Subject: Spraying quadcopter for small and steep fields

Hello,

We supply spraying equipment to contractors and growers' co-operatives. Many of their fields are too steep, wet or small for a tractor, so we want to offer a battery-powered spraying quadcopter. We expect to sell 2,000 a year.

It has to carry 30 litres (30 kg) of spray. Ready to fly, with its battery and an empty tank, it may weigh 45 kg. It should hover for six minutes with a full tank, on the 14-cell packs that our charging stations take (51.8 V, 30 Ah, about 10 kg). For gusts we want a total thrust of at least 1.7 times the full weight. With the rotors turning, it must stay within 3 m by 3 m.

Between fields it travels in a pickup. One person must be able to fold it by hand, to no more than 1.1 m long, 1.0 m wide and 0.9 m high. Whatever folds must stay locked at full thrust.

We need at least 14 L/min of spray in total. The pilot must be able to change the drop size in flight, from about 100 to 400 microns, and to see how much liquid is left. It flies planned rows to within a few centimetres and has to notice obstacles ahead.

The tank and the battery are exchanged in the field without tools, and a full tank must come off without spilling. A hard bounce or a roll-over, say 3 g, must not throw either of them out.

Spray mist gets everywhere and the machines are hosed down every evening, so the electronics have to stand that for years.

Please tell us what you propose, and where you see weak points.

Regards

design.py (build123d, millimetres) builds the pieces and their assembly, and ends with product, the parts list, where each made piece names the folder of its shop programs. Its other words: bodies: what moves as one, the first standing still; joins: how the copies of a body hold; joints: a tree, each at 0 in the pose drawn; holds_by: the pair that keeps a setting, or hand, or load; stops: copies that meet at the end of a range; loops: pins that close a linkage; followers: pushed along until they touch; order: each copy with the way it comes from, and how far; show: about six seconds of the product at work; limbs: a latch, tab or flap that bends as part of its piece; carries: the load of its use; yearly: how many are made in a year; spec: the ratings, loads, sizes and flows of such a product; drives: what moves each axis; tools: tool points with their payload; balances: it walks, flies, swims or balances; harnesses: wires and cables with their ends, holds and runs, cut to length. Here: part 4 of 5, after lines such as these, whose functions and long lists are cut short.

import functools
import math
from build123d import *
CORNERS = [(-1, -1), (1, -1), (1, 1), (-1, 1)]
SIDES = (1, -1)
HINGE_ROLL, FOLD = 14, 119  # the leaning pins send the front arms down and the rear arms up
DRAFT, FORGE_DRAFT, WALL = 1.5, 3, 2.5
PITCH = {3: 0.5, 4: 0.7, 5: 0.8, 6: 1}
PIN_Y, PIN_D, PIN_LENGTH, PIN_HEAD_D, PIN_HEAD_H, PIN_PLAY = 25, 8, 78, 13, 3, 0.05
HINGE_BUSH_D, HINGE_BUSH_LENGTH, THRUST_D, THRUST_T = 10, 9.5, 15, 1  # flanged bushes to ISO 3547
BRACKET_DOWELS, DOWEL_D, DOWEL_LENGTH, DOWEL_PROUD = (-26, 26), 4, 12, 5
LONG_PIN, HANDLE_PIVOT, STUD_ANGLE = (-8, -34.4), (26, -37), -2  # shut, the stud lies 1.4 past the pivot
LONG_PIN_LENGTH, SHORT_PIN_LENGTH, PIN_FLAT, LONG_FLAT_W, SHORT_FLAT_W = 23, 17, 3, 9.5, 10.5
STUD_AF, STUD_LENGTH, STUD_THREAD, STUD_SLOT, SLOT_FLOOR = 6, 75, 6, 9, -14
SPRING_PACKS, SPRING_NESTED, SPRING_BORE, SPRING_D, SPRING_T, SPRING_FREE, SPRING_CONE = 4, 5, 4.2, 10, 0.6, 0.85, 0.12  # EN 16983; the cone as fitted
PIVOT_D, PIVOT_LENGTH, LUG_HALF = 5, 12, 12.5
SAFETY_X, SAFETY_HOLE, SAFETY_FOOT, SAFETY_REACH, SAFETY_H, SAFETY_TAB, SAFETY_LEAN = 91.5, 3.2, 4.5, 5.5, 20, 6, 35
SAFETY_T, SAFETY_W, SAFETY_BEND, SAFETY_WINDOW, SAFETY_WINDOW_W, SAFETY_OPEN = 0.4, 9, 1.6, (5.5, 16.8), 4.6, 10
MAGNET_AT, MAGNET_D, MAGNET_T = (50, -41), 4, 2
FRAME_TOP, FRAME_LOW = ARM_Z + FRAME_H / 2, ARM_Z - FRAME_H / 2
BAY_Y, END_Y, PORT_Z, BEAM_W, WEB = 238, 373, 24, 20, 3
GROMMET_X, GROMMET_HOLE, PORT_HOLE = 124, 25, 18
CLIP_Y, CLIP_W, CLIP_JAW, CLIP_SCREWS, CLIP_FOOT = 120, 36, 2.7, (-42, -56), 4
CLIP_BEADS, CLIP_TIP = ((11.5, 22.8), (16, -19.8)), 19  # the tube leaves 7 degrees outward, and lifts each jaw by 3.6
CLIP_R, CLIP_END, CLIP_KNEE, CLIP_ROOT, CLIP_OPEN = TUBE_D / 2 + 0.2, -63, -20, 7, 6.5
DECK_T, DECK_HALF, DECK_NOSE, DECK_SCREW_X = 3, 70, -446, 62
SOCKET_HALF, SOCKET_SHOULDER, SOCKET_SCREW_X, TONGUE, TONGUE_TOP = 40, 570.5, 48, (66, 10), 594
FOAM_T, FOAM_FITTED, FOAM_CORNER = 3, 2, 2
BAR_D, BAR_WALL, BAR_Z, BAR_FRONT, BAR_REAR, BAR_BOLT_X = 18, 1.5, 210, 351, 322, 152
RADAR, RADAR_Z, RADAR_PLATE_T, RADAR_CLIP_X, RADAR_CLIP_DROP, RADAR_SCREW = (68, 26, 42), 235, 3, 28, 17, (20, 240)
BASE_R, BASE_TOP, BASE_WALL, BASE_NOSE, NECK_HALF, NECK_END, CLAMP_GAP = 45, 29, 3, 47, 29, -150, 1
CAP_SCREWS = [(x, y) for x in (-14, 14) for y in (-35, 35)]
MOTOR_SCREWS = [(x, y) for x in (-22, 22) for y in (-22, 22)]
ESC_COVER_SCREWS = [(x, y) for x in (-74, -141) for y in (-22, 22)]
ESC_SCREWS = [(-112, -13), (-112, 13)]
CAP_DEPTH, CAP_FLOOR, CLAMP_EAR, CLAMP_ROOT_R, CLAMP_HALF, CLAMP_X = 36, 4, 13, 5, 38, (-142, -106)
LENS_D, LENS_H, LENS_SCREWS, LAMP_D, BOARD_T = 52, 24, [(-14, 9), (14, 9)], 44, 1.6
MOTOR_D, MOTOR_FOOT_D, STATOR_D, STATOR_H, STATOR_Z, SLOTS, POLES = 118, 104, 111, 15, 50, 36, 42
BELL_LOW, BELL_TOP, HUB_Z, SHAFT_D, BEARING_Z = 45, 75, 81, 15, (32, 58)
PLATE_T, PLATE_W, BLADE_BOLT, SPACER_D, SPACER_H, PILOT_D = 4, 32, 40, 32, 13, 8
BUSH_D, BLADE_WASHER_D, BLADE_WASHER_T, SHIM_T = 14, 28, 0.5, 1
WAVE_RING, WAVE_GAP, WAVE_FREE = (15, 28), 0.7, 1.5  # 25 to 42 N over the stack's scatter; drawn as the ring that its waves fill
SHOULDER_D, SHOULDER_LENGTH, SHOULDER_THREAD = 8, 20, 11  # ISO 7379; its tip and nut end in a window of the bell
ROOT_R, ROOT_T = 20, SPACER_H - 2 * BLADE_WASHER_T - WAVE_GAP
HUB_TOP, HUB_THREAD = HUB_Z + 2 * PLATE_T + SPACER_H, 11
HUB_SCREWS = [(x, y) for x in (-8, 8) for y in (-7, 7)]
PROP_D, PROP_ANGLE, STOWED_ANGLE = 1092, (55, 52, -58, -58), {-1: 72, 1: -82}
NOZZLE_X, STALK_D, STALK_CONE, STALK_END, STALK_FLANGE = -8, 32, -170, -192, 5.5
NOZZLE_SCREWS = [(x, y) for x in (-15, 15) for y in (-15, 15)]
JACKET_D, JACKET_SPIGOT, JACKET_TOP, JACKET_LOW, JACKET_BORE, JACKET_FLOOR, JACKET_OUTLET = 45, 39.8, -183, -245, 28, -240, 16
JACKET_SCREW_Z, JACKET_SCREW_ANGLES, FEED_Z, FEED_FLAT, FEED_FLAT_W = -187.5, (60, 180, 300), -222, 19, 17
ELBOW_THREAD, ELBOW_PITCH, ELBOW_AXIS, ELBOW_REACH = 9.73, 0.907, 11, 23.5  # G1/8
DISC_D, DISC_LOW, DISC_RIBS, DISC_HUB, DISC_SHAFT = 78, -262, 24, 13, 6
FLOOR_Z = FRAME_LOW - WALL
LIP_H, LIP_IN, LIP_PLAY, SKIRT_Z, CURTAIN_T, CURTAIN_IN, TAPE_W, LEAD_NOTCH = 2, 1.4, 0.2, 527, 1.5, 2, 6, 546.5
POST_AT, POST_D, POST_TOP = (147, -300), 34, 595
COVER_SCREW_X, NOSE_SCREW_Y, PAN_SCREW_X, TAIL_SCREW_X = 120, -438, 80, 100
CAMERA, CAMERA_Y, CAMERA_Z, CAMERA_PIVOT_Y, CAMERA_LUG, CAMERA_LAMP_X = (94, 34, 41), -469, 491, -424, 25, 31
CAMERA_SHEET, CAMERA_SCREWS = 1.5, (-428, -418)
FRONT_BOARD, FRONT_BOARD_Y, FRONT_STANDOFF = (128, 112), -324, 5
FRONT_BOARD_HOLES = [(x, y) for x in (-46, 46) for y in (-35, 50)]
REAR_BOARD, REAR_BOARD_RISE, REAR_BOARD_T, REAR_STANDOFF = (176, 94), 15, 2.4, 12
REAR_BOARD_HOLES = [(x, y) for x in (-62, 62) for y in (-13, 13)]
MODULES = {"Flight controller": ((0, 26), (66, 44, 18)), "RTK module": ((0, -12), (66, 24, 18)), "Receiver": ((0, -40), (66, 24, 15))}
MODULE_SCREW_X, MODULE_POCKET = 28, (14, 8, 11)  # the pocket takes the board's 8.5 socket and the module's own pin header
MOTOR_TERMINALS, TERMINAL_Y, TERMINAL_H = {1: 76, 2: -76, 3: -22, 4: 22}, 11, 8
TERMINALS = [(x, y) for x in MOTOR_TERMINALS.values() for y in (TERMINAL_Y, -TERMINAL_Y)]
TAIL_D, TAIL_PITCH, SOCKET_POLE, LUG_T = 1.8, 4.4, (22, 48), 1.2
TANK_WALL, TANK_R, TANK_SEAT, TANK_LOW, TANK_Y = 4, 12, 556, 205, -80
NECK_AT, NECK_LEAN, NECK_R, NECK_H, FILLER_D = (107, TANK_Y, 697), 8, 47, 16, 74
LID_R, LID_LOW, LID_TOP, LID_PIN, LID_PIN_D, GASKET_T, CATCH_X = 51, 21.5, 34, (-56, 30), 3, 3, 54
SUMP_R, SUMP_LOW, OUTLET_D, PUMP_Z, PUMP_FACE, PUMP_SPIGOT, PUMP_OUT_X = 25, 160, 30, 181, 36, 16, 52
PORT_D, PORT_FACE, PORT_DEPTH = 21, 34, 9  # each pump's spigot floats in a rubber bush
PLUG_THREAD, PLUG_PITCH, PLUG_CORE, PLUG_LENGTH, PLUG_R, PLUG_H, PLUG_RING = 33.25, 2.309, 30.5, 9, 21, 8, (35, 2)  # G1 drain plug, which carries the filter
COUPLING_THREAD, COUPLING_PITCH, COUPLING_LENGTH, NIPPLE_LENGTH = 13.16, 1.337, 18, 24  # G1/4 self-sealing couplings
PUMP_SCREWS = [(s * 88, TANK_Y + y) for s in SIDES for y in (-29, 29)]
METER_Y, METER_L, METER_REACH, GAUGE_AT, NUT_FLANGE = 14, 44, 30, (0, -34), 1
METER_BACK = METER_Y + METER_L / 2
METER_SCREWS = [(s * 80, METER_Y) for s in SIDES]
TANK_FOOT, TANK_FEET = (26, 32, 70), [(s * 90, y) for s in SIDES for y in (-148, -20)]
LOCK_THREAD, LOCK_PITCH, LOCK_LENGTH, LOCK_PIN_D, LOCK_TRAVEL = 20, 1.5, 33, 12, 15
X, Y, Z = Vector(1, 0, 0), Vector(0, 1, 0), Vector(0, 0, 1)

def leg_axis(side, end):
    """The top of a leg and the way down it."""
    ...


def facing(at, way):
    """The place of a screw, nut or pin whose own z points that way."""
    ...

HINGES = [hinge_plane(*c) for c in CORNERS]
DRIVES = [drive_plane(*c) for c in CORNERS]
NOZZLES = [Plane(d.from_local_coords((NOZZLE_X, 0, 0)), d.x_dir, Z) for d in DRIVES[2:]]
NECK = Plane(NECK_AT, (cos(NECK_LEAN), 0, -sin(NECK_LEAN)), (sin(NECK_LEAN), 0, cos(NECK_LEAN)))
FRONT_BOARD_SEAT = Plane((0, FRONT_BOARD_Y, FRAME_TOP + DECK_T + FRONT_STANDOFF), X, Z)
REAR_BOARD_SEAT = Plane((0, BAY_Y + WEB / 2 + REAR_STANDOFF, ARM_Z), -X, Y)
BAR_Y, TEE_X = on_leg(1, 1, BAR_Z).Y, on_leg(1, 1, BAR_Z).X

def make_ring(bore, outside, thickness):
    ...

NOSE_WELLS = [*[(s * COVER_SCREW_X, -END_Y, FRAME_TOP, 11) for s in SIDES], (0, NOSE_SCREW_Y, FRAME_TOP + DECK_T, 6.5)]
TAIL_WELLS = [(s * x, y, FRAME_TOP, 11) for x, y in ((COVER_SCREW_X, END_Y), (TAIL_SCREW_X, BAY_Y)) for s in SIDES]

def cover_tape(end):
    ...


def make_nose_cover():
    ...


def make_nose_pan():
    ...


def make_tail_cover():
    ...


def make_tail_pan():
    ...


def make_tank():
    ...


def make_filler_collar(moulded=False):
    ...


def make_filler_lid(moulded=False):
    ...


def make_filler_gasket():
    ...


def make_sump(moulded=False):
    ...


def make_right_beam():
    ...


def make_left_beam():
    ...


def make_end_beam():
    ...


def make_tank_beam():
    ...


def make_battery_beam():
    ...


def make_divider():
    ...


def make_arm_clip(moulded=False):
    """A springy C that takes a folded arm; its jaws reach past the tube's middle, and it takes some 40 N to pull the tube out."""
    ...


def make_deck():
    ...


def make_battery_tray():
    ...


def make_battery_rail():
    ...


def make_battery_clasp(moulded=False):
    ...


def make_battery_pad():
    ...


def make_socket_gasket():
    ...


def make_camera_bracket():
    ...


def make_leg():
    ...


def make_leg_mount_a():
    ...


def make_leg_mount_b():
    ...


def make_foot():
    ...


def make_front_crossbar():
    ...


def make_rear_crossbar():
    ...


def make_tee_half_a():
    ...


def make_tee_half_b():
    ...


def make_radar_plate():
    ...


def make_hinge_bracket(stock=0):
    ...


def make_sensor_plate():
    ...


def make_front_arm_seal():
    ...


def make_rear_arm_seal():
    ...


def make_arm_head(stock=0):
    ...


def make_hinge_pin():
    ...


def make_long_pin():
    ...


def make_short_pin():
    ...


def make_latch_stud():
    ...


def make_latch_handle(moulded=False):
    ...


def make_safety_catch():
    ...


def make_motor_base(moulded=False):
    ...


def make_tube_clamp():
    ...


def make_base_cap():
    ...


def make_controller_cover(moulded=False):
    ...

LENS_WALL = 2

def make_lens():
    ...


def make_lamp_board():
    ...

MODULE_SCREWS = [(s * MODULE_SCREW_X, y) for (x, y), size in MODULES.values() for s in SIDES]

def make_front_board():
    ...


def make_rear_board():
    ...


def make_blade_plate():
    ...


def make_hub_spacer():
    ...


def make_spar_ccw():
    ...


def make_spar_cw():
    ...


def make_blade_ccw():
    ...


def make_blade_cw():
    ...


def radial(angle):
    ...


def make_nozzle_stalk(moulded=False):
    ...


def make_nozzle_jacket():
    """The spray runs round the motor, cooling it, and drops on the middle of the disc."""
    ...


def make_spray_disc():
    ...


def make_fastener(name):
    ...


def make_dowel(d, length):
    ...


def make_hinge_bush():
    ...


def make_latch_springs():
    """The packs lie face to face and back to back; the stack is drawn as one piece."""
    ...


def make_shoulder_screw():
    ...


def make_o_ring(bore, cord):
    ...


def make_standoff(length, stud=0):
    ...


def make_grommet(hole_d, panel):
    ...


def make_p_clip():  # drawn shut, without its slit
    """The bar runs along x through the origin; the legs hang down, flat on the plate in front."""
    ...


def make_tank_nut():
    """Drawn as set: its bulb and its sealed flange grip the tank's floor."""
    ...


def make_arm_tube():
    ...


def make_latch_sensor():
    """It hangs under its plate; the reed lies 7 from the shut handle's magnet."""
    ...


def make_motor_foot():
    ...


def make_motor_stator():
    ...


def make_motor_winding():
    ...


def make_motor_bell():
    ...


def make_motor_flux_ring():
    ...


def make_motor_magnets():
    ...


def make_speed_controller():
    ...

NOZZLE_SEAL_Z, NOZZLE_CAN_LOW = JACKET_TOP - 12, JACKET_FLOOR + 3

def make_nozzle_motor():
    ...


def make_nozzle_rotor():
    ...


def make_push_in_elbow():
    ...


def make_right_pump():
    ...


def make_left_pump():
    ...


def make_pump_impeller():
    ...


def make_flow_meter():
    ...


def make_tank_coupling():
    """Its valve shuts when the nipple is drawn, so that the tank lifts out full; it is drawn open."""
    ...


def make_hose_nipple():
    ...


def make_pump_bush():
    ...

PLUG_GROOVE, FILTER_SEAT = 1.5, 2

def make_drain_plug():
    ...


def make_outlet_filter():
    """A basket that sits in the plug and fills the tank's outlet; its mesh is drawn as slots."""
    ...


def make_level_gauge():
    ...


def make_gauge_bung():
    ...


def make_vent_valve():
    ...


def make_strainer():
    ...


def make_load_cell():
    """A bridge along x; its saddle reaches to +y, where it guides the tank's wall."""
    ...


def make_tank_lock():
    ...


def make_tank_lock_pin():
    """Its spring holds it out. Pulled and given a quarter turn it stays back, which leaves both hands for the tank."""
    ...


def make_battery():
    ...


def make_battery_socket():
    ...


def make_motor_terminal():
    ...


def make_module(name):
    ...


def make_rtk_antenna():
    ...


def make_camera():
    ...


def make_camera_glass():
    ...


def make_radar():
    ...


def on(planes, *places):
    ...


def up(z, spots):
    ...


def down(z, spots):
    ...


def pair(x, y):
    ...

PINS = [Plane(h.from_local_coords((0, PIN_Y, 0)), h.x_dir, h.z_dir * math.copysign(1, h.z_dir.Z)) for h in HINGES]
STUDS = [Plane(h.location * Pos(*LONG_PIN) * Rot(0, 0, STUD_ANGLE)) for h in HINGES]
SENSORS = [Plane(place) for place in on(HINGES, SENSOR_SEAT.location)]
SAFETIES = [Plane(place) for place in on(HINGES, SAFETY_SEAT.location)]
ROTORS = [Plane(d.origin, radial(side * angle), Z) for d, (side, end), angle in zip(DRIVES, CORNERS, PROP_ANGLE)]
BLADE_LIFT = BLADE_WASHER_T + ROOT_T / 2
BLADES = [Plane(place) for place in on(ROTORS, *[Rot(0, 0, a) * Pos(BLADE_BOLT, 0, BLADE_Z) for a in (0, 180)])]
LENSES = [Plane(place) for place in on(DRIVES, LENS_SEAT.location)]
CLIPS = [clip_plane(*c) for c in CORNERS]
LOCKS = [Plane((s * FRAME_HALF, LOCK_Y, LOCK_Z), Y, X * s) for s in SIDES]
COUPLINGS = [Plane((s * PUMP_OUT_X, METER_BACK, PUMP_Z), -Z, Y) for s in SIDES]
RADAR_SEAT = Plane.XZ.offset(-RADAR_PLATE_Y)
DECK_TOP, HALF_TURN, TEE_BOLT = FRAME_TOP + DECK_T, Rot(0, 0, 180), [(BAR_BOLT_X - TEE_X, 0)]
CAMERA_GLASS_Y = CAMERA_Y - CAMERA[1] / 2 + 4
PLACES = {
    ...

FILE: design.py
    "Base cap screw": on(DRIVES, *down(-WALL, CAP_SCREWS)),
    "Controller screw": on(DRIVES, *down(BASE_TOP - BASE_WALL, ESC_SCREWS + ESC_COVER_SCREWS)),
    "Motor screw": on(DRIVES, *down(BASE_TOP - BASE_WALL, MOTOR_SCREWS)),
    "Motor bearing outer": on(DRIVES, *[Pos(0, 0, z) for z in BEARING_Z]),
    "Motor bearing inner": on(ROTORS, *[Pos(0, 0, z) for z in BEARING_Z]),
    "Motor bell": on(ROTORS),
    "Motor flux ring": on(ROTORS),
    "Motor magnets": on(ROTORS),
    "Lamp board": on(LENSES),
    "Lens": on(LENSES),
    "Lens screw": on(LENSES, *up(BOARD_T + LENS_WALL, LENS_SCREWS)),
    "Blade plate": on(ROTORS, Pos(0, 0, HUB_Z), Pos(0, 0, HUB_Z + PLATE_T + SPACER_H)),
    "Hub spacer": on(ROTORS, Pos(0, 0, HUB_Z + PLATE_T)),
    "Hub screw": on(ROTORS, *up(HUB_TOP, HUB_SCREWS)),
    **dict.fromkeys(("Blade CCW", "Spar CCW"), on(BLADES[0:2] + BLADES[4:6])),
    **dict.fromkeys(("Blade CW", "Spar CW"), on(BLADES[2:4] + BLADES[6:8])),
    "Blade washer": on(BLADES, Pos(0, 0, -BLADE_LIFT), Pos(0, 0, ROOT_T / 2)),
    "Wave washer": on(BLADES, Pos(0, 0, BLADE_LIFT)),
    "Blade bush": on(BLADES, Pos(0, 0, -BLADE_LIFT)),
    "Blade bolt": on(BLADES, Pos(0, 0, SPACER_H + PLATE_T - BLADE_LIFT)),
    "Blade nut washer": on(BLADES, *down(-BLADE_LIFT - PLATE_T, [(0, 0)])),
    "Blade nut": on(BLADES, *down(-BLADE_LIFT - PLATE_T - SHIM_T, [(0, 0)])),
    **{name: on(NOZZLES) for name in ("Nozzle stalk", "Nozzle jacket", "Nozzle motor", "Nozzle rotor", "Spray disc")},
    "Stalk screw": on(NOZZLES, *up(CAP_FLOOR - CAP_DEPTH, NOZZLE_SCREWS)),
    "Stalk nut": on(NOZZLES, *down(-CAP_DEPTH - STALK_FLANGE - 0.03, NOZZLE_SCREWS)),
    "Nozzle seal": on(NOZZLES, Pos(0, 0, NOZZLE_SEAL_Z)),
    "Jacket screw": on(NOZZLES, *[facing(radial(a) * (JACKET_D / 2) + Z * JACKET_SCREW_Z, radial(a)) for a in JACKET_SCREW_ANGLES]),
    "Nozzle elbow": on(NOZZLES, Plane((FEED_FLAT, 0, FEED_Z), Z, X).location),
    "Disc screw": on(NOZZLES, *down(DISC_LOW, [(0, 0)])),
    "Deck": [Pos(0, 0, FRAME_TOP)],
    "Deck screw": up(DECK_TOP, pair(DECK_SCREW_X, -BAY_Y) + pair(DECK_SCREW_X, -END_Y)),
    "Front standoff": on([FRONT_BOARD_SEAT], *up(-FRONT_STANDOFF, FRONT_BOARD_HOLES)),
    **{name: on([FRONT_BOARD_SEAT]) for name in ("Front board", *MODULES)},
    "Module screw": on([FRONT_BOARD_SEAT], *down(0, MODULE_SCREWS)),
    "Front board screw": on([FRONT_BOARD_SEAT], *up(BOARD_T, FRONT_BOARD_HOLES)),
    "RTK antenna": up(FRAME_TOP, pair(*POST_AT)),
    "Rear standoff": on([REAR_BOARD_SEAT], *up(-REAR_STANDOFF, REAR_BOARD_HOLES)),

    "Standoff screw": on([REAR_BOARD_SEAT], *down(-REAR_STANDOFF - WEB, REAR_BOARD_HOLES)),
    "Rear board": on([REAR_BOARD_SEAT]),
    "Motor terminal": on([REAR_BOARD_SEAT], *up(REAR_BOARD_T, [(x, 0) for x in MOTOR_TERMINALS.values()])),
    "Terminal screw": on([REAR_BOARD_SEAT], *up(REAR_BOARD_T + TERMINAL_H + LUG_T, TERMINALS)),
    "Rear board screw": on([REAR_BOARD_SEAT], *up(REAR_BOARD_T, REAR_BOARD_HOLES)),
    "Socket screw": up(FRAME_TOP + 3, pair(SOCKET_SCREW_X, BAY_Y)),
    "Socket gasket": [Pos(0, BAY_Y, SOCKET_SHOULDER)],
    "Camera bracket": [Pos(0, CAMERA_PIVOT_Y, 0)],
    "Camera bracket screw": down(FRAME_TOP - CAMERA_SHEET, [(0, y) for y in CAMERA_SCREWS]),
    "Camera lamp": [facing((s * CAMERA_LAMP_X, CAMERA_GLASS_Y, CAMERA_Z - 2), -Y) for s in SIDES],
    "Camera lens": [facing((0, CAMERA_GLASS_Y, CAMERA_Z - 2), -Y)],
    "Camera bolt": [facing((CAMERA_LUG / 2 + CAMERA_SHEET, CAMERA_PIVOT_Y, CAMERA_Z), X)],
    "Camera nut": [facing((-CAMERA_LUG / 2 - CAMERA_SHEET, CAMERA_PIVOT_Y, CAMERA_Z), -X)],
    "Radar clip": up(BAR_Z, pair(RADAR_CLIP_X, -BAR_Y)),
    "Radar plate": on([RADAR_SEAT]),
    "Radar": on([RADAR_SEAT]),
    "Radar screw": on([RADAR_SEAT], *down(0, pair(*RADAR_SCREW))),
    "Radar clip screw": on([RADAR_SEAT], *up(RADAR_PLATE_T, pair(RADAR_CLIP_X, BAR_Z - RADAR_CLIP_DROP))),
    "Radar clip nut": on([RADAR_SEAT], *down(-2, pair(RADAR_CLIP_X, BAR_Z - RADAR_CLIP_DROP))),
    "Pan screw": down(FLOOR_Z, [(s * PAN_SCREW_X, e * y) for s, e in CORNERS for y in (BAY_Y, END_Y)]),
    "Cover screw": up(FRAME_TOP + WALL, [well[:2] for well in NOSE_WELLS[:2] + TAIL_WELLS]),
    "Nose screw": up(DECK_TOP + WALL, [(0, NOSE_SCREW_Y)]),
    "Tank nut": up(TANK_LOW, PUMP_SCREWS + METER_SCREWS),
    "Pump screw": down(TANK_LOW - NUT_FLANGE - 6, PUMP_SCREWS + METER_SCREWS),
    "Sump": [Pos(0, TANK_Y, 0)],
    "Tank foot": up(TANK_LOW - TANK_FOOT[2], TANK_FEET),
    "Pump bush": [facing((s * PORT_FACE, TANK_Y, PUMP_Z), X * s) for s in SIDES],
    **{name: [Pos(0, TANK_Y, SUMP_LOW)] for name in ("Drain plug", "Outlet filter")},
    "Drain plug seal": [Pos(0, TANK_Y, SUMP_LOW - PLUG_GROOVE / 2)],
    "Tank coupling": on(COUPLINGS),
    "Hose nipple": on(COUPLINGS, Pos(0, 0, COUPLING_LENGTH)),
    "Right impeller": [facing((0, TANK_Y, PUMP_Z), X)],
    "Left impeller": [facing((0, TANK_Y, PUMP_Z), -X)],
    **{name: up(TANK_LOW, [GAUGE_AT]) for name in ("Level gauge", "Gauge bung")},
    **{name: on([NECK]) for name in ("Filler collar", "Filler lid", "Strainer")},
    "Vent valve": on([NECK], Pos(0, 0, LID_TOP - WALL)),
    "Filler gasket": on([NECK], Pos(0, 0, NECK_H)),
    "Lid pin": on([NECK], facing((LID_PIN[0], -13, LID_PIN[1]), Y)),
}


def copies(name, piece):
    """Pieces that have no entry in PLACES are drawn where they stand."""
    return [place * piece for place in PLACES.get(name, [Pos()])]


# Stainless A2-70. Screws that have no lock nut go in with threadlocker
FASTENERS = {
    "Bay beam screw": "ISO7380 M6x50", "End beam screw": "ISO7380 M6x35", "Divider screw": "ISO7380 M5x35", "Bracket screw": "ISO4762 M6x20",
    "Sensor plate screw": "ISO7380 M3x8", "Sensor screw": "ISO7380 M3x6", "Clip screw": "ISO7380 M4x12", "Load cell screw": "ISO4762 M4x10",
    "Tray screw": "ISO4762 M4x10", "Rail screw": "ISO7380 M4x16", "Clasp screw": "ISO4762 M3x12", "Leg screw": "ISO7380 M4x12", "Mount screw": "ISO4762 M4x20",
    "Crossbar bolt": "ISO4762 M4x30", "Crossbar nut": "ISO10511 M4", "Tee screw": "ISO4762 M3x14", "Tee nut": "ISO10511 M3", "Tube screw": "ISO7380 M5x8",
    "Hinge pin screw": "ISO7380 M5x12", "Stud screw": "ISO4762 M4x30", "Clamp screw": "ISO4762 M4x25", "Base cap screw": "ISO4762 M3x10",
    "Controller screw": "ISO7380 M3x8", "Motor screw": "ISO4762 M5x10", "Lens screw": "ISO4762 M3x10", "Hub screw": "ISO7380 M4x30", "Safety catch screw": "ISO7380 M3x5",
    "Blade nut": "ISO10511 M6", "Stalk screw": "ISO4762 M3x16", "Stalk nut": "ISO10511 M3", "Jacket screw": "ISO7380 M3x10", "Disc screw": "ISO7380 M3x8",
    "Deck screw": "ISO7380 M4x10", "Module screw": "ISO7380 M3x6", "Front board screw": "ISO7380 M3x5", "Standoff screw": "ISO4762 M3x8",
    "Rear board screw": "ISO4762 M3x8", "Socket screw": "ISO4762 M4x10", "Terminal screw": "ISO7380 M5x8", "Camera bracket screw": "ISO4762 M3x5",
    "Camera bolt": "ISO4762 M4x35", "Camera nut": "ISO10511 M4", "Radar screw": "ISO7380 M4x10", "Radar clip screw": "ISO7380 M4x12",
    "Radar clip nut": "ISO10511 M4", "Pan screw": "ISO7380 M4x10", "Cover screw": "ISO7380 M4x10", "Nose screw": "ISO4762 M3x6", "Pump screw": "ISO4762 M4x16",
}


def fasteners(name):
    return copies(name, make_fastener(FASTENERS[name]))


if __name__ == "__main__":
    assembly = Compound(children=[
        *copies("Right beam", make_right_beam()),  # Right beam
        *copies("Left beam", make_left_beam()),  # Left beam
        *copies("End beam", make_end_beam()),  # End beam
        *copies("Tank beam", make_tank_beam()),  # Tank beam
        *copies("Battery beam", make_battery_beam()),  # Battery beam
        *copies("Divider", make_divider()),  # Divider
        *copies("Hinge bracket", make_hinge_bracket()),  # Hinge bracket
        *copies("Arm head", make_arm_head()),  # Arm head
        *copies("Leg", make_leg()),  # Leg
        *copies("Leg mount A", make_leg_mount_a()),  # Leg mount A
        *copies("Leg mount B", make_leg_mount_b()),  # Leg mount B
        *copies("Front crossbar", make_front_crossbar()),  # Front crossbar
        *copies("Rear crossbar", make_rear_crossbar()),  # Rear crossbar
        *copies("Blade plate", make_blade_plate()),  # Blade plate
        *copies("Hub spacer", make_hub_spacer()),  # Hub spacer
        *copies("Nozzle jacket", make_nozzle_jacket()),  # Nozzle jacket
        *copies("Deck", make_deck()),  # Deck
        *copies("Battery tray", make_battery_tray()),  # Battery tray
        *copies("Camera bracket", make_camera_bracket()),  # Camera bracket
        *copies("Radar plate", make_radar_plate()),  # Radar plate
        *copies("Sensor plate", make_sensor_plate()),  # Sensor plate
        *copies("Motor base", make_motor_base()),  # Motor base
        *copies("Tube clamp", make_tube_clamp()),  # Tube clamp
        *copies("Latch handle", make_latch_handle()),  # Latch handle
        *copies("Controller cover", make_controller_cover()),  # Controller cover
        *copies("Hinge pin", make_hinge_pin()),  # Hinge pin
        *copies("Long pin", make_long_pin()),  # Long pin
        *copies("Short pin", make_short_pin()),  # Short pin
        *copies("Latch stud", make_latch_stud()),  # Latch stud
        *copies("Safety catch", make_safety_catch()),  # Safety catch
        *copies("Tee half A", make_tee_half_a()),  # Tee half A
        *copies("Tee half B", make_tee_half_b()),  # Tee half B
        *copies("Base cap", make_base_cap()),  # Base cap
        *copies("Nozzle stalk", make_nozzle_stalk()),  # Nozzle stalk
        *copies("Blade CCW", make_blade_ccw()),  # Blade CCW
        *copies("Blade CW", make_blade_cw()),  # Blade CW
        *copies("Spar CCW", make_spar_ccw()),  # Spar CCW
        *copies("Spar CW", make_spar_cw()),  # Spar CW
        *copies("Nose cover", make_nose_cover()),  # Nose cover
        *copies("Nose pan", make_nose_pan()),  # Nose pan
        *copies("Tail cover", make_tail_cover()),  # Tail cover
        *copies("Tail pan", make_tail_pan()),  # Tail pan
        *copies("Tank", make_tank()),  # Tank
        *copies("Filler collar", make_filler_collar()),  # Filler collar
        *copies("Sump", make_sump()),  # Sump
        *copies("Filler lid", make_filler_lid()),  # Filler lid
        *copies("Battery rail", make_battery_rail()),  # Battery rail
        *copies("Battery clasp", make_battery_clasp()),  # Battery clasp
        *copies("Spray disc", make_spray_disc()),  # Spray disc
        *copies("Arm clip", make_arm_clip()),  # Arm clip
        *copies("Filler gasket", make_filler_gasket()),  # Filler gasket
        *copies("Socket gasket", make_socket_gasket()),  # Socket gasket
        *copies("Battery pad", make_battery_pad()),  # Battery pad
        *copies("Foot", make_foot()),  # Foot
        *copies("Front arm seal", make_front_arm_seal()),  # Front arm seal
        *copies("Rear arm seal", make_rear_arm_seal()),  # Rear arm seal
        *copies("Lens", make_lens()),  # Lens
        *copies("Front board", make_front_board()),  # Front board
        *copies("Rear board", make_rear_board()),  # Rear board
        *copies("Lamp board", make_lamp_board()),  # Lamp board
        *copies("Grommet", make_grommet(GROMMET_HOLE, WEB)),  # Grommet
        *copies("Pan grommet", make_grommet(PORT_HOLE, WALL)),  # Pan grommet
        *copies("Latch sensor", make_latch_sensor()),  # Latch sensor
        *copies("Load cell", make_load_cell()),  # Load cell
        *copies("Tank lock", make_tank_lock()),  # Tank lock
        *copies("Tank lock pin", make_tank_lock_pin()),  # Tank lock pin
        *copies("Arm tube", make_arm_tube()),  # Arm tube
        *copies("Hinge bush", make_hinge_bush()),  # Hinge bush
        *copies("Bracket dowel", make_dowel(DOWEL_D, DOWEL_LENGTH)),  # Bracket dowel
        *copies("Latch spring stack", make_latch_springs()),  # Latch spring stack
        *copies("Nose tape", cover_tape(-1)),  # Nose tape
        *copies("Tail tape", cover_tape(1)),  # Tail tape
        *copies("Handle pivot", make_dowel(PIVOT_D, PIVOT_LENGTH)),  # Handle pivot
        *copies("Latch magnet", make_dowel(MAGNET_D, MAGNET_T)),  # Latch magnet
        *copies("Speed controller", make_speed_controller()),  # Speed controller
        *copies("Motor foot", make_motor_foot()),  # Motor foot
        *copies("Motor stator", make_motor_stator()),  # Motor stator
        *copies("Motor winding", make_motor_winding()),  # Motor winding
        *copies("Motor bearing outer", make_ring(21, 32, 9)),  # Motor bearing outer
        *copies("Motor bearing inner", make_ring(SHAFT_D, 20.9, 9)),  # Motor bearing inner
        *copies("Motor bell", make_motor_bell()),  # Motor bell
        *copies("Motor flux ring", make_motor_flux_ring()),  # Motor flux ring
        *copies("Motor magnets", make_motor_magnets()),  # Motor magnets
        *copies("Blade bolt", make_shoulder_screw()),  # Blade bolt
        *copies("Blade bush", make_ring(SHOULDER_D + 0.1, BUSH_D, SPACER_H)),  # Blade bush
        *copies("Blade washer", make_ring(BUSH_D + 0.2, BLADE_WASHER_D, BLADE_WASHER_T)),  # Blade washer
        *copies("Wave washer", make_ring(*WAVE_RING, WAVE_GAP)),  # Wave washer
        *copies("Blade nut washer", make_ring(6.1, 12, SHIM_T)),  # Blade nut washer
        *copies("Nozzle motor", make_nozzle_motor()),  # Nozzle motor
        *copies("Nozzle rotor", make_nozzle_rotor()),  # Nozzle rotor
        *copies("Nozzle seal", make_o_ring(24.5, 2)),  # Nozzle seal
        *copies("Nozzle elbow", make_push_in_elbow()),  # Nozzle elbow
        *copies("Front standoff", make_standoff(FRONT_STANDOFF, 4)),  # Front standoff
        *copies("Rear standoff", make_standoff(REAR_STANDOFF)),  # Rear standoff
        *copies("Flight controller", make_module("Flight controller")),  # Flight controller
        *copies("RTK module", make_module("RTK module")),  # RTK module
        *copies("Receiver", make_module("Receiver")),  # Receiver
        *copies("RTK antenna", make_rtk_antenna()),  # RTK antenna
        *copies("Battery socket", make_battery_socket()),  # Battery socket
        *copies("Motor terminal", make_motor_terminal()),  # Motor terminal
        *copies("Battery", make_battery()),  # Battery
        *copies("Camera", make_camera()),  # Camera
        *copies("Camera lamp", make_camera_glass()),  # Camera lamp
        *copies("Camera lens", make_camera_glass()),  # Camera lens
        *copies("Radar", make_radar()),  # Radar
        *copies("Radar clip", make_p_clip()),  # Radar clip
        *copies("Tank nut", make_tank_nut()),  # Tank nut
        *copies("Tank foot", make_ring(*TANK_FOOT)),  # Tank foot
        *copies("Right pump", make_right_pump()),  # Right pump
        *copies("Left pump", make_left_pump()),  # Left pump
        *copies("Right impeller", make_pump_impeller()),  # Right impeller
        *copies("Left impeller", make_pump_impeller()),  # Left impeller
        *copies("Pump bush", make_pump_bush()),  # Pump bush
        *copies("Drain plug", make_drain_plug()),  # Drain plug
        *copies("Drain plug seal", make_o_ring(*PLUG_RING)),  # Drain plug seal
        *copies("Outlet filter", make_outlet_filter()),  # Outlet filter
        *copies("Tank coupling", make_tank_coupling()),  # Tank coupling
        *copies("Hose nipple", make_hose_nipple()),  # Hose nipple
        *copies("Flow meter", make_flow_meter()),  # Flow meter
        *copies("Level gauge", make_level_gauge()),  # Level gauge
        *copies("Gauge bung", make_gauge_bung()),  # Gauge bung
        *copies("Strainer", make_strainer()),  # Strainer
        *copies("Vent valve", make_vent_valve()),  # Vent valve
        *copies("Lid pin", make_dowel(LID_PIN_D, 26)),  # Lid pin
        *fasteners("Bay beam screw"),  # Bay beam screw
        *fasteners("End beam screw"),  # End beam screw
        *fasteners("Divider screw"),  # Divider screw
        *fasteners("Bracket screw"),  # Bracket screw
        *fasteners("Sensor plate screw"),  # Sensor plate screw
        *fasteners("Sensor screw"),  # Sensor screw
        *fasteners("Clip screw"),  # Clip screw
        *fasteners("Load cell screw"),  # Load cell screw
        *fasteners("Tray screw"),  # Tray screw
        *fasteners("Rail screw"),  # Rail screw
        *fasteners("Clasp screw"),  # Clasp screw
        *fasteners("Leg screw"),  # Leg screw
        *fasteners("Mount screw"),  # Mount screw
        *fasteners("Crossbar bolt"),  # Crossbar bolt
        *fasteners("Crossbar nut"),  # Crossbar nut
        *fasteners("Tee screw"),  # Tee screw
        *fasteners("Tee nut"),  # Tee nut
        *fasteners("Tube screw"),  # Tube screw
        *fasteners("Hinge pin screw"),  # Hinge pin screw
        *fasteners("Stud screw"),  # Stud screw
        *fasteners("Safety catch screw"),  # Safety catch screw
        *fasteners("Clamp screw"),  # Clamp screw
        *fasteners("Base cap screw"),  # Base cap screw
        *fasteners("Controller screw"),  # Controller screw
        *fasteners("Motor screw"),  # Motor screw
        *fasteners("Lens screw"),  # Lens screw
        *fasteners("Hub screw"),  # Hub screw
        *fasteners("Blade nut"),  # Blade nut
        *fasteners("Stalk screw"),  # Stalk screw
        *fasteners("Stalk nut"),  # Stalk nut
        *fasteners("Jacket screw"),  # Jacket screw
        *fasteners("Disc screw"),  # Disc screw
        *fasteners("Deck screw"),  # Deck screw
        *fasteners("Module screw"),  # Module screw
        *fasteners("Front board screw"),  # Front board screw
        *fasteners("Standoff screw"),  # Standoff screw
        *fasteners("Rear board screw"),  # Rear board screw
        *fasteners("Socket screw"),  # Socket screw
        *fasteners("Terminal screw"),  # Terminal screw
        *fasteners("Camera bracket screw"),  # Camera bracket screw
        *fasteners("Camera bolt"),  # Camera bolt
        *fasteners("Camera nut"),  # Camera nut
        *fasteners("Radar screw"),  # Radar screw
        *fasteners("Radar clip screw"),  # Radar clip screw
        *fasteners("Radar clip nut"),  # Radar clip nut
        *fasteners("Pan screw"),  # Pan screw
        *fasteners("Cover screw"),  # Cover screw
        *fasteners("Nose screw"),  # Nose screw
        *fasteners("Pump screw"),  # Pump screw
    ])

# Made pieces by material and finish. The foam is closed-cell EPDM, and the plastics are UV grades.
MADE = [
    ("aluminium 6061-T6", "black anodised", ["Right beam", "Left beam", "End beam", "Tank beam", "Battery beam", "Divider", "Hinge bracket", "Arm head", "Leg", "Leg mount A", "Leg mount B",
        "Front crossbar", "Rear crossbar", "Blade plate", "Hub spacer", "Nozzle jacket"]),
    ("aluminium 5052-H32", "black anodised", ["Deck", "Battery tray", "Camera bracket", "Radar plate", "Sensor plate"]),
    ("aluminium A380", "black paint", ["Motor base", "Tube clamp"]),
    ("aluminium A380", "#34363a paint", ["Latch handle", "Controller cover"]),
    ("stainless steel 420", "stainless steel", ["Hinge pin", "Long pin", "Short pin", "Latch stud"]),
    ("stainless spring steel 301", "blackened steel", ["Safety catch"]),
    ("PA6-GF30", "black plastic", ["Tee half A", "Tee half B", "Base cap", "Nozzle stalk", "Arm clip"]),
    ("nylon PPA-CF30", "#3a3c3e plastic", ["Blade CCW", "Blade CW", "Spar CCW", "Spar CW"]),
    ("PC-ABS", "#6b7f99 plastic", ["Nose cover", "Nose pan", "Tail cover", "Tail pan"]),
    ("HDPE", "#ececea plastic", ["Tank"]),
    ("HDPE", "black plastic", ["Filler collar", "Sump"]),
    ("PP", "black plastic", ["Filler lid"]),
    ("acetal (POM)", "black plastic", ["Battery rail", "Battery clasp", "Spray disc"]),
    ("foam", "black rubber", ["Filler gasket", "Socket gasket", "Battery pad"]),
    ("rubber EPDM", "black rubber", ["Foot", "Front arm seal", "Rear arm seal"]),
    ("PC", "#eeeeee plastic", ["Lens"]),
    ("FR4", "green plastic", ["Front board", "Rear board", "Lamp board"]),
]


def thread(at, along, size, length, male=False, pitch=None):
    return {"male": male, "d": size, "pitch": pitch or PITCH[size], "from": Vector(at), "to": Vector(at) + along * length}


def bought(name, material, finish, grams, threads=()):
    return {"bought": name, "material": material, "finish": finish, "grams": grams, **({"threads": threads} if threads else {})}


PLANNED = {"Long pin": {"threads": [thread(X * PIN_FLAT, -X, 4, 7)]}, "Latch stud": {"threads": [thread((0, 0, 0), -Z, 4, STUD_THREAD, True)]},
           "Safety catch": {"flexible": True}}
MOTOR = "brushless outrunner motor 11115, 95 KV, 52 V, 2600 W"
NOZZLE_MOTOR = "sealed brushless motor with driver, 52 V, 500 W peak, liquid-cooled"
CAMERA_UNIT = "FPV camera with two LED lamps, 12 V 8 W, IP67"
TANK_LOCK = f"stainless index plunger M{LOCK_THREAD}x{LOCK_PITCH}, pin {LOCK_PIN_D}, travel {LOCK_TRAVEL}, with rest position"
BOUGHT = {
    "Grommet": bought("push-in cable bush, hole 25, bore 19, panel 3", "rubber EPDM", "black rubber", 2),
    "Pan grommet": bought("push-in cable bush, hole 18, bore 12, panel 2.5", "rubber EPDM", "black rubber", 1.4),
    "Latch sensor": bought("flange-mount reed sensor 23 x 14 x 6, normally open, with leads", "PBT", "black plastic", 5),
    "Load cell": bought("load cell 30 kg with tank saddle, IP67", "aluminium", "black anodised", 45),
    # The locks go in with threadlocker, which also seals the beams' bare threads
    "Tank lock": bought(TANK_LOCK, "stainless steel 303", "stainless steel", 66, [thread((0, 0, 0), -Z, LOCK_THREAD, LOCK_LENGTH, True, LOCK_PITCH)]),
    "Tank lock pin": bought(TANK_LOCK, "stainless steel 303", "black plastic", 69),
    "Arm tube": bought("roll-wrapped carbon fibre tube 50 x 46 x 525, cross-drilled", "carbon fibre", "#2b2b2d plastic", 245),
    "Hinge bush": bought(f"flanged composite bush {PIN_D} x {HINGE_BUSH_D} x {HINGE_BUSH_LENGTH}, flange {THRUST_D}", "steel", "zinc steel", 2.4),
    "Bracket dowel": {"bought": f"ISO2338 {DOWEL_D}x{DOWEL_LENGTH}", "material": "stainless steel 304"},
    "Latch spring stack": bought(f"disc springs EN 16983 {SPRING_D} x {SPRING_BORE} x {SPRING_T} x {SPRING_FREE}, {SPRING_PACKS} packs of {SPRING_NESTED}, zinc flake, greased",
                                 "spring steel", "zinc steel", 6.1),
    **{name: bought(f"self-adhesive closed-cell EPDM foam tape {TAPE_W} x {FOAM_T}", "foam", "black rubber", 0.4) for name in ("Nose tape", "Tail tape")},
    "Handle pivot": bought(f"hardened dowel pin ISO 8734 {PIVOT_D} x {PIVOT_LENGTH} C1", "stainless steel 420", "stainless steel", 1.8),
    # The pin is drawn without its barbs
    "Lid pin": bought(f"barbed hinge pin for plastics {LID_PIN_D} x 26, 3.3 over the barbs at one end", "stainless steel 304", "stainless steel", 1.4),
    "Latch magnet": {"bought": f"MAGNET {MAGNET_D}x{MAGNET_T}"},
    "Speed controller": bought("potted FOC speed controller, 14S, 80 A, 180 A peak, CAN", "aluminium", "black plastic", 150,
                               [thread((x, y, BASE_TOP), Z, 3, 7) for x, y in ESC_SCREWS]),
    "Motor foot": bought(MOTOR, "aluminium", "black anodised", 260, [thread((x, y, BASE_TOP), Z, 5, 9) for x, y in MOTOR_SCREWS]),
    "Motor stator": bought(MOTOR, "electrical steel M270-35A", "steel", 275),
    "Motor winding": bought(MOTOR, "copper", "copper", 230),
    "Motor bearing outer": bought(MOTOR, "steel", "steel", 20),
    "Motor bearing inner": bought(MOTOR, "steel", "steel", 10),
    "Motor bell": bought(MOTOR, "aluminium", "#2e2e32 paint", 200, [thread((x, y, HUB_Z), -Z, 4, HUB_THREAD) for x, y in HUB_SCREWS]),
    "Motor flux ring": bought(MOTOR, "mild steel S235", "#2e2e32 paint", 129),
    "Motor magnets": bought(MOTOR, "NdFeB", "nickel", 43),
    "Blade washer": bought("nylon friction washer 14.2 x 28 x 0.5", "PA6", "white plastic", 0.3),
    "Wave washer": bought("wave spring washer {} x {} x 0.2, three waves, 42 N/mm, FREE {}".format(*WAVE_RING, WAVE_FREE), "stainless spring steel 301", "stainless steel", 0.7),
    "Blade bush": bought("spacer sleeve 8.1 x 14 x 13", "stainless steel 303", "stainless steel", 10.5),
    "Blade bolt": bought("shoulder screw 8 x 20, M6, ISO 7379, A4", "stainless steel 316", "blackened steel", 15,
                         [thread((0, 0, -SHOULDER_LENGTH), -Z, 6, SHOULDER_THREAD, True)]),
    "Blade nut washer": bought("shim ring DIN 988 6 x 12 x 1", "stainless steel 304", "stainless steel", 0.7),
    "Nozzle motor": bought(NOZZLE_MOTOR, "stainless steel 316", "stainless steel", 130),
    "Nozzle rotor": bought(NOZZLE_MOTOR, "stainless steel 316", "stainless steel", 38, [thread((0, 0, DISC_LOW + 3), Z, 3, 8)]),
    "Nozzle seal": {"bought": "ORING 24.5x2", "material": "rubber FKM"},
    "Pump bush": bought("top-hat pipe grommet, hole 21, pipe 16", "rubber FKM", "black rubber", 3),
    "Drain plug": bought("domed screw plug G1 with O-ring groove and filter seat", "PP", "black plastic", 12, [thread((0, 0, 0), Z, PLUG_THREAD, PLUG_LENGTH, True, PLUG_PITCH)]),
    "Drain plug seal": {"bought": "ORING {}x{}".format(*PLUG_RING), "material": "rubber FKM"},
    "Outlet filter": bought("line strainer screen 29.6 x 42, 50 mesh", "PP", "blue plastic", 4),
    "Tank coupling": bought("self-sealing quick coupling body G1/4, valved, 6.4 bore, FKM seals, 8 bar", "PP", "black plastic", 9,
                            [thread((0, 0, 0), -Z, COUPLING_THREAD, 9, True, COUPLING_PITCH)]),
    "Hose nipple": bought("self-sealing quick coupling nipple, valved, push-in for 8 mm tube, FKM seals, 8 bar", "PP", "black plastic", 6),
    # The check valve keeps the tank's 0.04 bar of head from running through a stopped pump.
    "Nozzle elbow": bought("push-in check-valve elbow G1/8, 8 mm tube, opens at 0.1 bar, swivelling, 10 bar", "PBT", "black plastic", 16,
                           [thread((0, 0, 0), -Z, ELBOW_THREAD, 6, True, ELBOW_PITCH)]),
    "Front standoff": bought("hexagon standoff M3 x 5, male and female", "brass", "nickel", 1, [thread((0, 0, 0), -Z, 3, 4, True), thread((0, 0, FRONT_STANDOFF), -Z, 3, 4.7)]),
    "Rear standoff": bought("hexagon standoff M3 x 12, female", "brass", "nickel", 2, [thread((0, 0, 0), Z, 3, REAR_STANDOFF)]),
    **{name: bought(kind, "aluminium", "#3c4046 paint", grams, [thread((x, y, BOARD_T), Z, 3, 7) for x, y in pair(MODULE_SCREW_X, MODULES[name][0][1])])
       for name, kind, grams in (("Flight controller", "sealed plug-in flight controller with damped IMU, compass, barometer and two CAN ports, 12 to 80 V, 4 W", 95),
                                 ("RTK module", "plug-in dual-antenna RTK module, 5 V 2 W", 40), ("Receiver", "plug-in radio and video link with two whips, 12 to 80 V, 5 W", 55))},
    "RTK antenna": bought("helical GNSS antenna with M5 stud and coax lead", "PC", "black plastic", 22, [thread((0, 0, 0), -Z, 5, 6, True)]),
    "Battery socket": bought("sealed blade power connector 600 A, board-mounted", "PBT", "black plastic", 210),
    "Motor terminal": bought("two-pole board terminal M5, 160 A", "brass", "black plastic", 22, [thread((0, s * TERMINAL_Y, TERMINAL_H), -Z, 5, 7.6) for s in SIDES]),
    "Battery": bought("hard-case lithium battery pack 14S 51.8 V 30 Ah with BMS protection, thermistor, power switch and floating contacts", "PC-ABS", "#33363b plastic", 10000),
    "Camera": bought(CAMERA_UNIT, "PC", "black plastic", 120),
    "Camera lamp": bought(CAMERA_UNIT, "glass", "#e8e2b0 plastic", 2),
    "Camera lens": bought(CAMERA_UNIT, "glass", "#1c1f2a plastic", 2),
    "Radar": bought("forward obstacle radar 60 GHz, 12 V 3 W, CAN, IP67", "PC", "black plastic", 110, [thread((x, y, RADAR_PLATE_T), Z, 4, 8) for x, y in pair(*RADAR_SCREW)]),
    "Radar clip": bought("stainless P-clip 18 mm, 12 wide, M4", "stainless steel 304", "blackened steel", 8),
    "Tank nut": {**bought("closed-end knurled blind rivet nut M4 with a seal under its head", "stainless steel 316", "stainless steel", 2.5,
                          [thread((0, 0, TANK_WALL + 0.5), Z, 4, 6.5)]), "set": True},
    **{f"{hand} {part}": bought(f"impeller pump 8 L/min at 1.5 bar with brushless motor and driver, 52 V 70 W, 12000 rpm, 12 mm push-in outlet, {hand.lower()} hand",
                                "PP", "black plastic", grams) for hand in ("Right", "Left") for part, grams in (("pump", 330), ("impeller", 70))},
    "Flow meter": bought("two-channel ultrasonic flow meter with CAN hub, 12 mm push-in inlets, G1/4 outlets, 52 V 1 W, IP67", "PP", "black plastic", 260,
                         [thread((x, y, PUMP_Z), -Y, COUPLING_THREAD, 11, False, COUPLING_PITCH) for x, y in pair(PUMP_OUT_X, METER_BACK)]),
    "Tank foot": bought("HDPE pipe 32 x 3, sawn to 70", "HDPE", "black plastic", 18),
    "Level gauge": bought("capacitive level probe 420 mm, 5 V", "PP", "black plastic", 60),
    "Gauge bung": bought("top-hat tank bung, hole 14, bore 10", "rubber FKM", "black rubber", 2),
    "Vent valve": bought("umbrella valve 22 mm, opens at 3 mbar, for a 2.5 seat", "rubber FKM", "black rubber", 0.8),
    "Strainer": bought("filler strainer basket 74 mm, 50 mesh", "PP", "white plastic", 18),
    **{name: {"bought": size, "material": "stainless steel 304", "finish": "blackened steel"} for name, size in FASTENERS.items()},
}


# ---- Names of copies, and steps of assembly
ARMS, FRONT_ARMS, REAR_ARMS = (1, 2, 3, 4), (1, 2), (3, 4)


def every(*names):
    return [f"{name}-{k + 1}" for name in names for k in range(len(PLACES.get(name, [0])))]


def share(k, shares, *names):
    """The copies that belong to the k-th of so many like sub-assemblies."""
    return [copy for name in names for n in [len(every(name)) // shares] for copy in every(name)[(k - 1) * n:k * n]]


def blades(k, piece="Blade"):
    return share((k + 1) // 2, 2, f"{piece} CCW" if k % 2 else f"{piece} CW")


def arm_seal(k):
    return every("Front arm seal", "Rear arm seal")[k - 1]


def put(names, way=None, travel=60, **more):
    return {"put": [names] if isinstance(names, str) else names, **({"from": way, "travel": travel} if way is not None else {}), **more}


def driven(names, travel=60, sense=1):
    """Steps for copies that go in along their own z, one step for each direction."""
    ways = {}
    for copy in names:
        name, k = copy.rsplit("-", 1)
        ways.setdefault(tuple(round(v * sense, 5) + 0 for v in Plane(PLACES[name][int(k) - 1]).z_dir), []).append(copy)
    return [put(group, way, travel) for way, group in ways.items()]


def aside(name, steps, way, travel):
    return [{"group": name, "steps": steps}, put(f"@{name}", way, travel)]


def bracket_steps(k):
    sensor = [put(f"Sensor plate-{k}"), *driven([f"Latch sensor-{k}"], 20, -1), *driven(share(k, 4, "Sensor screw"), 20)]
    bracket = [put(f"Hinge bracket-{k}"), *driven(share(k, 4, "Bracket dowel"), 20, -1), *aside(f"sensor {k}", sensor, SENSORS[k - 1].z_dir, 20),
               *driven(share(k, 4, "Sensor plate screw"), 20)]
    return aside(f"bracket {k}", bracket, HINGES[k - 1].x_dir, 60) + driven(share(k, 4, "Bracket screw"), 70)


def frame_steps():
    """The bay beams come after the hinge brackets, so that a straight driver reaches the brackets' screws."""
    steps = [put("Right beam-1"), put(every("End beam", "Divider"), -X, 70), put("Left beam-1", -X, 70), *driven(every("End beam screw", "Divider screw"), 52)]
    steps += [step for k in ARMS for step in bracket_steps(k)]
    steps += [put(every("Tank beam", "Battery beam"), Z, 80), *driven(every("Bay beam screw"), 52), *driven(every("Grommet"), 15)]
    steps += [put(f"Arm clip-{k}", CLIPS[k - 1].x_dir) for k in ARMS] + driven(every("Clip screw"), 20)
    steps += driven(every("Load cell")) + driven(every("Load cell screw")) + [put(every("Nose tape", "Tail tape"), Z)]
    tray = [put("Battery tray-1"), put(every("Battery rail", "Battery pad"), Z, 200), *driven(every("Rail screw"), 20), *driven(every("Battery clasp")), *driven(every("Clasp screw"), 20)]
    return steps + aside("battery bay", tray, -Z, 300) + driven(every("Tray screw"))


def gear_steps():
    steps = []
    for k, side in enumerate(SIDES, 1):
        leg = [put(f"Leg-{k}"), put(share(k, 2, "Foot"), along=f"Leg-{k}"), put(f"Leg mount A-{k}", -leg_axis(side, -side)[1]),
               put(f"Leg mount B-{k}", -leg_axis(side, side)[1]), *driven(share(k, 2, "Leg screw"), 20)]
        steps += aside(f"leg {k}", leg, -Z, 40)
    steps += driven(every("Mount screw"), 22) + [put("Rear crossbar-1", Y)]
    steps += aside("front crossbar", [put("Front crossbar-1"), put(every("Radar clip"), X, 220)], -Y, 60)
    steps += driven(every("Tee half A")) + driven(every("Tee half B"), sense=-1) + driven(every("Crossbar bolt", "Tee screw")) + driven(every("Crossbar nut", "Tee nut"), 20)
    radar = [put("Radar plate-1"), put("Radar-1", -Y), *driven(every("Radar screw"), 20)]
    return steps + aside("radar", radar, -Y, 40) + driven(every("Radar clip screw"), 20) + driven(every("Radar clip nut"), 20)


MOTOR_PARTS = ("Motor foot", "Motor stator", "Motor winding", "Motor bearing outer", "Motor bearing inner", "Motor bell", "Motor flux ring", "Motor magnets")


def arm_steps(k):
    hinge, mine = HINGES[k - 1], functools.partial(share, k, 4)
    drive = [put(mine("Motor base")), put(mine(*MOTOR_PARTS), Z), *driven(mine("Motor screw")), put(mine("Speed controller"), Z), put(mine("Controller cover"), Z),
             *driven(mine("Controller screw")), *driven(mine("Lamp board")), *driven(mine("Lens")), *driven(mine("Lens screw"))]
    arm = [put(mine("Arm head")), *driven(mine("Hinge bush"), 20), put(mine("Arm tube"), hinge.x_dir), *driven(mine("Tube screw"), 20), *driven(mine("Safety catch"), 20),
           *driven(mine("Safety catch screw"), 12), *aside(f"drive {k}", drive, Z, 60), put(mine("Tube clamp"), -Z), *driven(mine("Clamp screw"))]
    stud = STUDS[k - 1]
    handle = [put(mine("Latch handle")), *driven(mine("Latch magnet"), 10), *driven(mine("Short pin"), 30),
              put(mine("Latch spring stack"), stud.y_dir, 30), *driven(mine("Stud screw"), 80), put(mine("Latch stud"), -stud.x_dir, 70)]
    return [*aside(f"arm {k}", arm, hinge.x_dir, 40), *driven(mine("Hinge pin"), 80), *driven(mine("Hinge pin screw"), 20), *driven([arm_seal(k)], 30),
            put(mine("Long pin"), PINS[k - 1].z_dir, 50), {"group": f"handle {k}", "steps": handle}, put(f"@handle {k}", path=[stud.x_dir * 14, stud.y_dir * -30]),
            *driven(mine("Handle pivot"), 30)]


def stalk_steps(n):
    mine, seat = functools.partial(share, n, 2), NOZZLES[n - 1]
    nuts = [put(nut, path=[Z * -15, seat.x_dir * (4 * x) + seat.y_dir * (4 * y)]) for nut, (x, y) in zip(mine("Stalk nut"), NOZZLE_SCREWS)]
    return aside(f"stalk {n}", [put(f"Base cap-{n + 2}"), put(mine("Nozzle stalk"), -Z), *driven(mine("Stalk screw")), *nuts], -Z, 50)


def nozzle_steps(n):
    mine = functools.partial(share, n, 2)
    motor = [put(mine("Nozzle motor", "Nozzle rotor")), put(mine("Nozzle seal"), -Z, 70)]
    module = [put(mine("Nozzle jacket")), *driven(mine("Nozzle elbow"), 20), *aside(f"nozzle motor {n}", motor, Z, 90), put(mine("Spray disc"), -Z), *driven(mine("Disc screw"))]
    return aside(f"nozzle {n}", module, -Z, 50) + driven(mine("Jacket screw"), 15)

def electric_steps():
    stack = [put("Front board-1"), put(every(*MODULES), Z), *driven(every("Module screw"))]
    power = [put("Rear board-1"), put("Battery socket-1", -Y), *driven(every("Motor terminal"))]
    deck = [put("Deck-1"), put("Camera bracket-1", -Z), *driven(every("Camera bracket screw")), *driven(every("Front standoff"))]
    return [*aside("deck", deck, Z, 80), *driven(every("Deck screw")), *aside("control stack", stack, Z, 40), *driven(every("Front board screw", "RTK antenna")),
            put(every("Camera", "Camera lamp", "Camera lens"), -Y), *driven(every("Camera bolt")), *driven(every("Camera nut"), 20),
            *driven(every("Rear standoff"), 30), *driven(every("Standoff screw"), 20), *aside("power board", power, Y, 40), *driven(every("Rear board screw", "Socket screw", "Socket gasket"), 40),
            put("Nose pan-1", path=[Z * -60, Y * -300]), put("Tail pan-1", path=[Z * -60, Y * 300]), *driven(every("Pan screw", "Pan grommet"))]


def tank_steps():
    steps = [put("Tank-1"), put(every("Tank nut", "Sump", "Tank foot", "Gauge bung"), -Z, 30), put("Level gauge-1", -Z, 430), *driven(every("Pump bush"), 20)]
    steps += [put(every(f"{hand} pump", f"{hand} impeller"), X * side, 30) for side, hand in zip(SIDES, ("Right", "Left"))]
    steps += aside("drain", [put("Drain plug-1"), put(every("Drain plug seal", "Outlet filter"), Z)], -Z, 60)
    steps += [put("Flow meter-1", Y), *driven(every("Pump screw", "Tank coupling")), *driven(every("Filler gasket", "Strainer"), 80), *driven(every("Filler collar")),
              *aside("lid", [put("Filler lid-1"), *driven(every("Vent valve"), 20, -1)], NECK.z_dir, 60), *driven(every("Lid pin"), 30)]
    locks = [put(share(n, 2, "Tank lock", "Tank lock pin"), lock.z_dir) for n, lock in enumerate(LOCKS, 1)]
    return aside("tank", steps, Z, 480) + locks + driven(every("Hose nipple"), 20)


def propeller_steps(k):
    mine = functools.partial(share, k, 4)
    plates, washers = mine("Blade plate"), mine("Blade washer")
    moulded = [step for blade, spar in zip(blades(k), blades(k, "Spar")) for step in aside(f"moulded {blade}", [put(spar), put(blade, Z)], Z, 60)]
    steps = [put(plates[0]), put(mine("Hub spacer", "Blade bush"), Z), put(washers[::2], Z), *moulded, put(washers[1::2], Z), put(mine("Wave washer"), Z),
             put(plates[1], Z), *driven(mine("Blade bolt")), *driven(mine("Blade nut washer")), *driven(mine("Blade nut"))]
    return aside(f"propeller {k}", steps, Z, 40) + driven(mine("Hub screw"))


# ---- Motion
PEAK_THRUST = 340  # newtons a rotor, at 3600 rpm and 7350 W; a hover at 70 kg takes 172 N, 2550 rpm and 2600 W
LOCK_LOAD = 700  # newtons on each lock's pin, when a bounce or a roll-over throws the full tank against them at 3 g
HANDLE_TRAVEL, BLADE_FOLD, CAMERA_TILT, LID_OPEN = -204.0, 110, 45, 128


def hinge_joint(name, base, moves, plane, at=(0, 0, 0), **more):
    return {"name": name, "type": "hinge", "on": base, "moves": moves, "at": plane.from_local_coords(at), "axis": plane.z_dir, **more}


def stowed(k):
    """Rotor and blades of one arm, laid back along it for folding."""
    side, end = CORNERS[k - 1]
    return {f"rotor {k}": side * (STOWED_ANGLE[end] - PROP_ANGLE[k - 1]), f"blade {k}a": -90 * end, f"blade {k}b": 90 * end}


def arm_joints(k):
    hinge, first = HINGES[k - 1], {**stowed(k), f"safety {k}": SAFETY_OPEN}
    if k in REAR_ARMS:  # the front arm of that side is folded first
        first = {**first, **stowed(5 - k), f"safety {5 - k}": SAFETY_OPEN, f"latch {5 - k}": HANDLE_TRAVEL}
    return [hinge_joint(f"fold {k}", "frame", f"arm {k}", hinge, (0, PIN_Y, 0), range=[0, FOLD], after=first, holds_by=[f"Latch handle-{k}", f"Arm head-{k}"]),
            # Open, the handle swings freely; shut, the springs hold it past centre on its stop, behind the safety catch. A folded arm is held by its clip
            hinge_joint(f"latch {k}", f"arm {k}", f"handle {k}", hinge, HANDLE_PIVOT, range=[HANDLE_TRAVEL, 0], after=first, holds_by=[f"Safety catch-{k}", f"Latch handle-{k}"]),
            hinge_joint(f"stud {k}", "frame", f"stud {k}", hinge, LONG_PIN),
            hinge_joint(f"rotor {k}", f"arm {k}", f"rotor {k}", ROTORS[k - 1], (0, 0, STATOR_Z)),
            *[hinge_joint(f"blade {k}{which}", f"rotor {k}", f"blade {k}{which}", BLADES[2 * k - 2 + n], range=[-BLADE_FOLD, BLADE_FOLD],
                          holds_by=[share(k, 4, "Blade washer")[2 * n + 1], blades(k)[n]]) for n, which in enumerate("ab")]]


def arm_limbs(k):
    safety, clip = SAFETIES[k - 1], CLIPS[k - 1]
    root, jaw, middle = SAFETY_BEND + SAFETY_T, CLIP_R + CLIP_JAW + 1, CLIP_R + CLIP_JAW / 2
    return [{"name": f"safety {k}", "of": f"Safety catch-{k}", "box": [[0, -SAFETY_W, root], [SAFETY_REACH + 1, SAFETY_W, SAFETY_H + SAFETY_TAB]],
             "at": safety.from_local_coords((SAFETY_REACH, 0, root)), "axis": -safety.y_dir, "range": [0, SAFETY_OPEN]},
            {"name": f"outer jaw {k}", "of": f"Arm clip-{k}", "box": [[-jaw - 1, CLIP_ROOT, -CLIP_W], [CLIP_TIP + 1, jaw, CLIP_W]],
             "at": clip.from_local_coords((-middle, CLIP_ROOT)), "axis": clip.z_dir, "range": [0, CLIP_OPEN]},
            {"name": f"inner jaw {k}", "of": f"Arm clip-{k}", "box": [[1 - CLIP_R, -jaw, -CLIP_W], [CLIP_TIP + 1, 0, CLIP_W]],
             "at": clip.from_local_coords((1 - CLIP_R, -middle)), "axis": -clip.z_dir, "range": [0, CLIP_OPEN]}]


def arm_bodies(k):
    mine = functools.partial(share, k, 4)
    nozzle = share(k - 2, 2, "Nozzle stalk", "Stalk screw", "Stalk nut", "Nozzle jacket", "Nozzle motor", "Nozzle seal", "Jacket screw", "Nozzle elbow") if k in REAR_ARMS else []
    return {f"arm {k}": mine("Arm head", "Hinge bush", "Arm tube", "Tube screw", "Safety catch", "Safety catch screw", "Handle pivot", "Motor base", "Tube clamp", "Clamp screw",
                             "Base cap", "Base cap screw", "Speed controller", "Controller cover", "Controller screw", *MOTOR_PARTS[:4], "Motor screw",
                             "Lamp board", "Lens", "Lens screw") + nozzle,
            f"handle {k}": mine("Latch handle", "Latch magnet"),
            f"stud {k}": mine("Long pin", "Latch stud", "Short pin", "Latch spring stack", "Stud screw"),
            f"rotor {k}": mine(*MOTOR_PARTS[4:], "Blade plate", "Hub spacer", "Hub screw", "Blade bush", "Blade washer", "Wave washer", "Blade bolt", "Blade nut washer", "Blade nut"),
            **{f"blade {k}{which}": [blade, spar] for which, blade, spar in zip("ab", blades(k), blades(k, "Spar"))}}


def arm_joins(k):
    return [[f"Arm tube-{k}", f"Arm head-{k}", "glue"], [f"Tube clamp-{k}", f"Arm tube-{k}", "clamp"], [f"Motor base-{k}", f"Arm tube-{k}", "clamp"],
            [f"Latch magnet-{k}", f"Latch handle-{k}", "glue"], *[[pin, f"Arm head-{k}", "press"] for pin in share(k, 4, "Handle pivot", "Hinge bush")],
            *[[pin, f"Hinge bracket-{k}", "press"] for pin in share(k, 4, "Bracket dowel")],
            *[[blade, spar, "overmould"] for blade, spar in zip(blades(k), blades(k, "Spar"))],
            [arm_seal(k), "Right beam-1" if CORNERS[k - 1][0] > 0 else "Left beam-1", "press"], [f"Foot-{k}", f"Leg-{(k + 1) // 2}", "press"]]


def spinning(turns):
    """Rotors 1 and 3 turn anticlockwise, 2 and 4 clockwise."""
    return {f"rotor {k}": 360 * turns * (1 if k % 2 else -1) for k in ARMS}


def spraying(turns):
    return {f"{what} {n}": 360 * turns * way for what, way in (("disc", -1), ("pump", 1)) for n in (1, 2)}
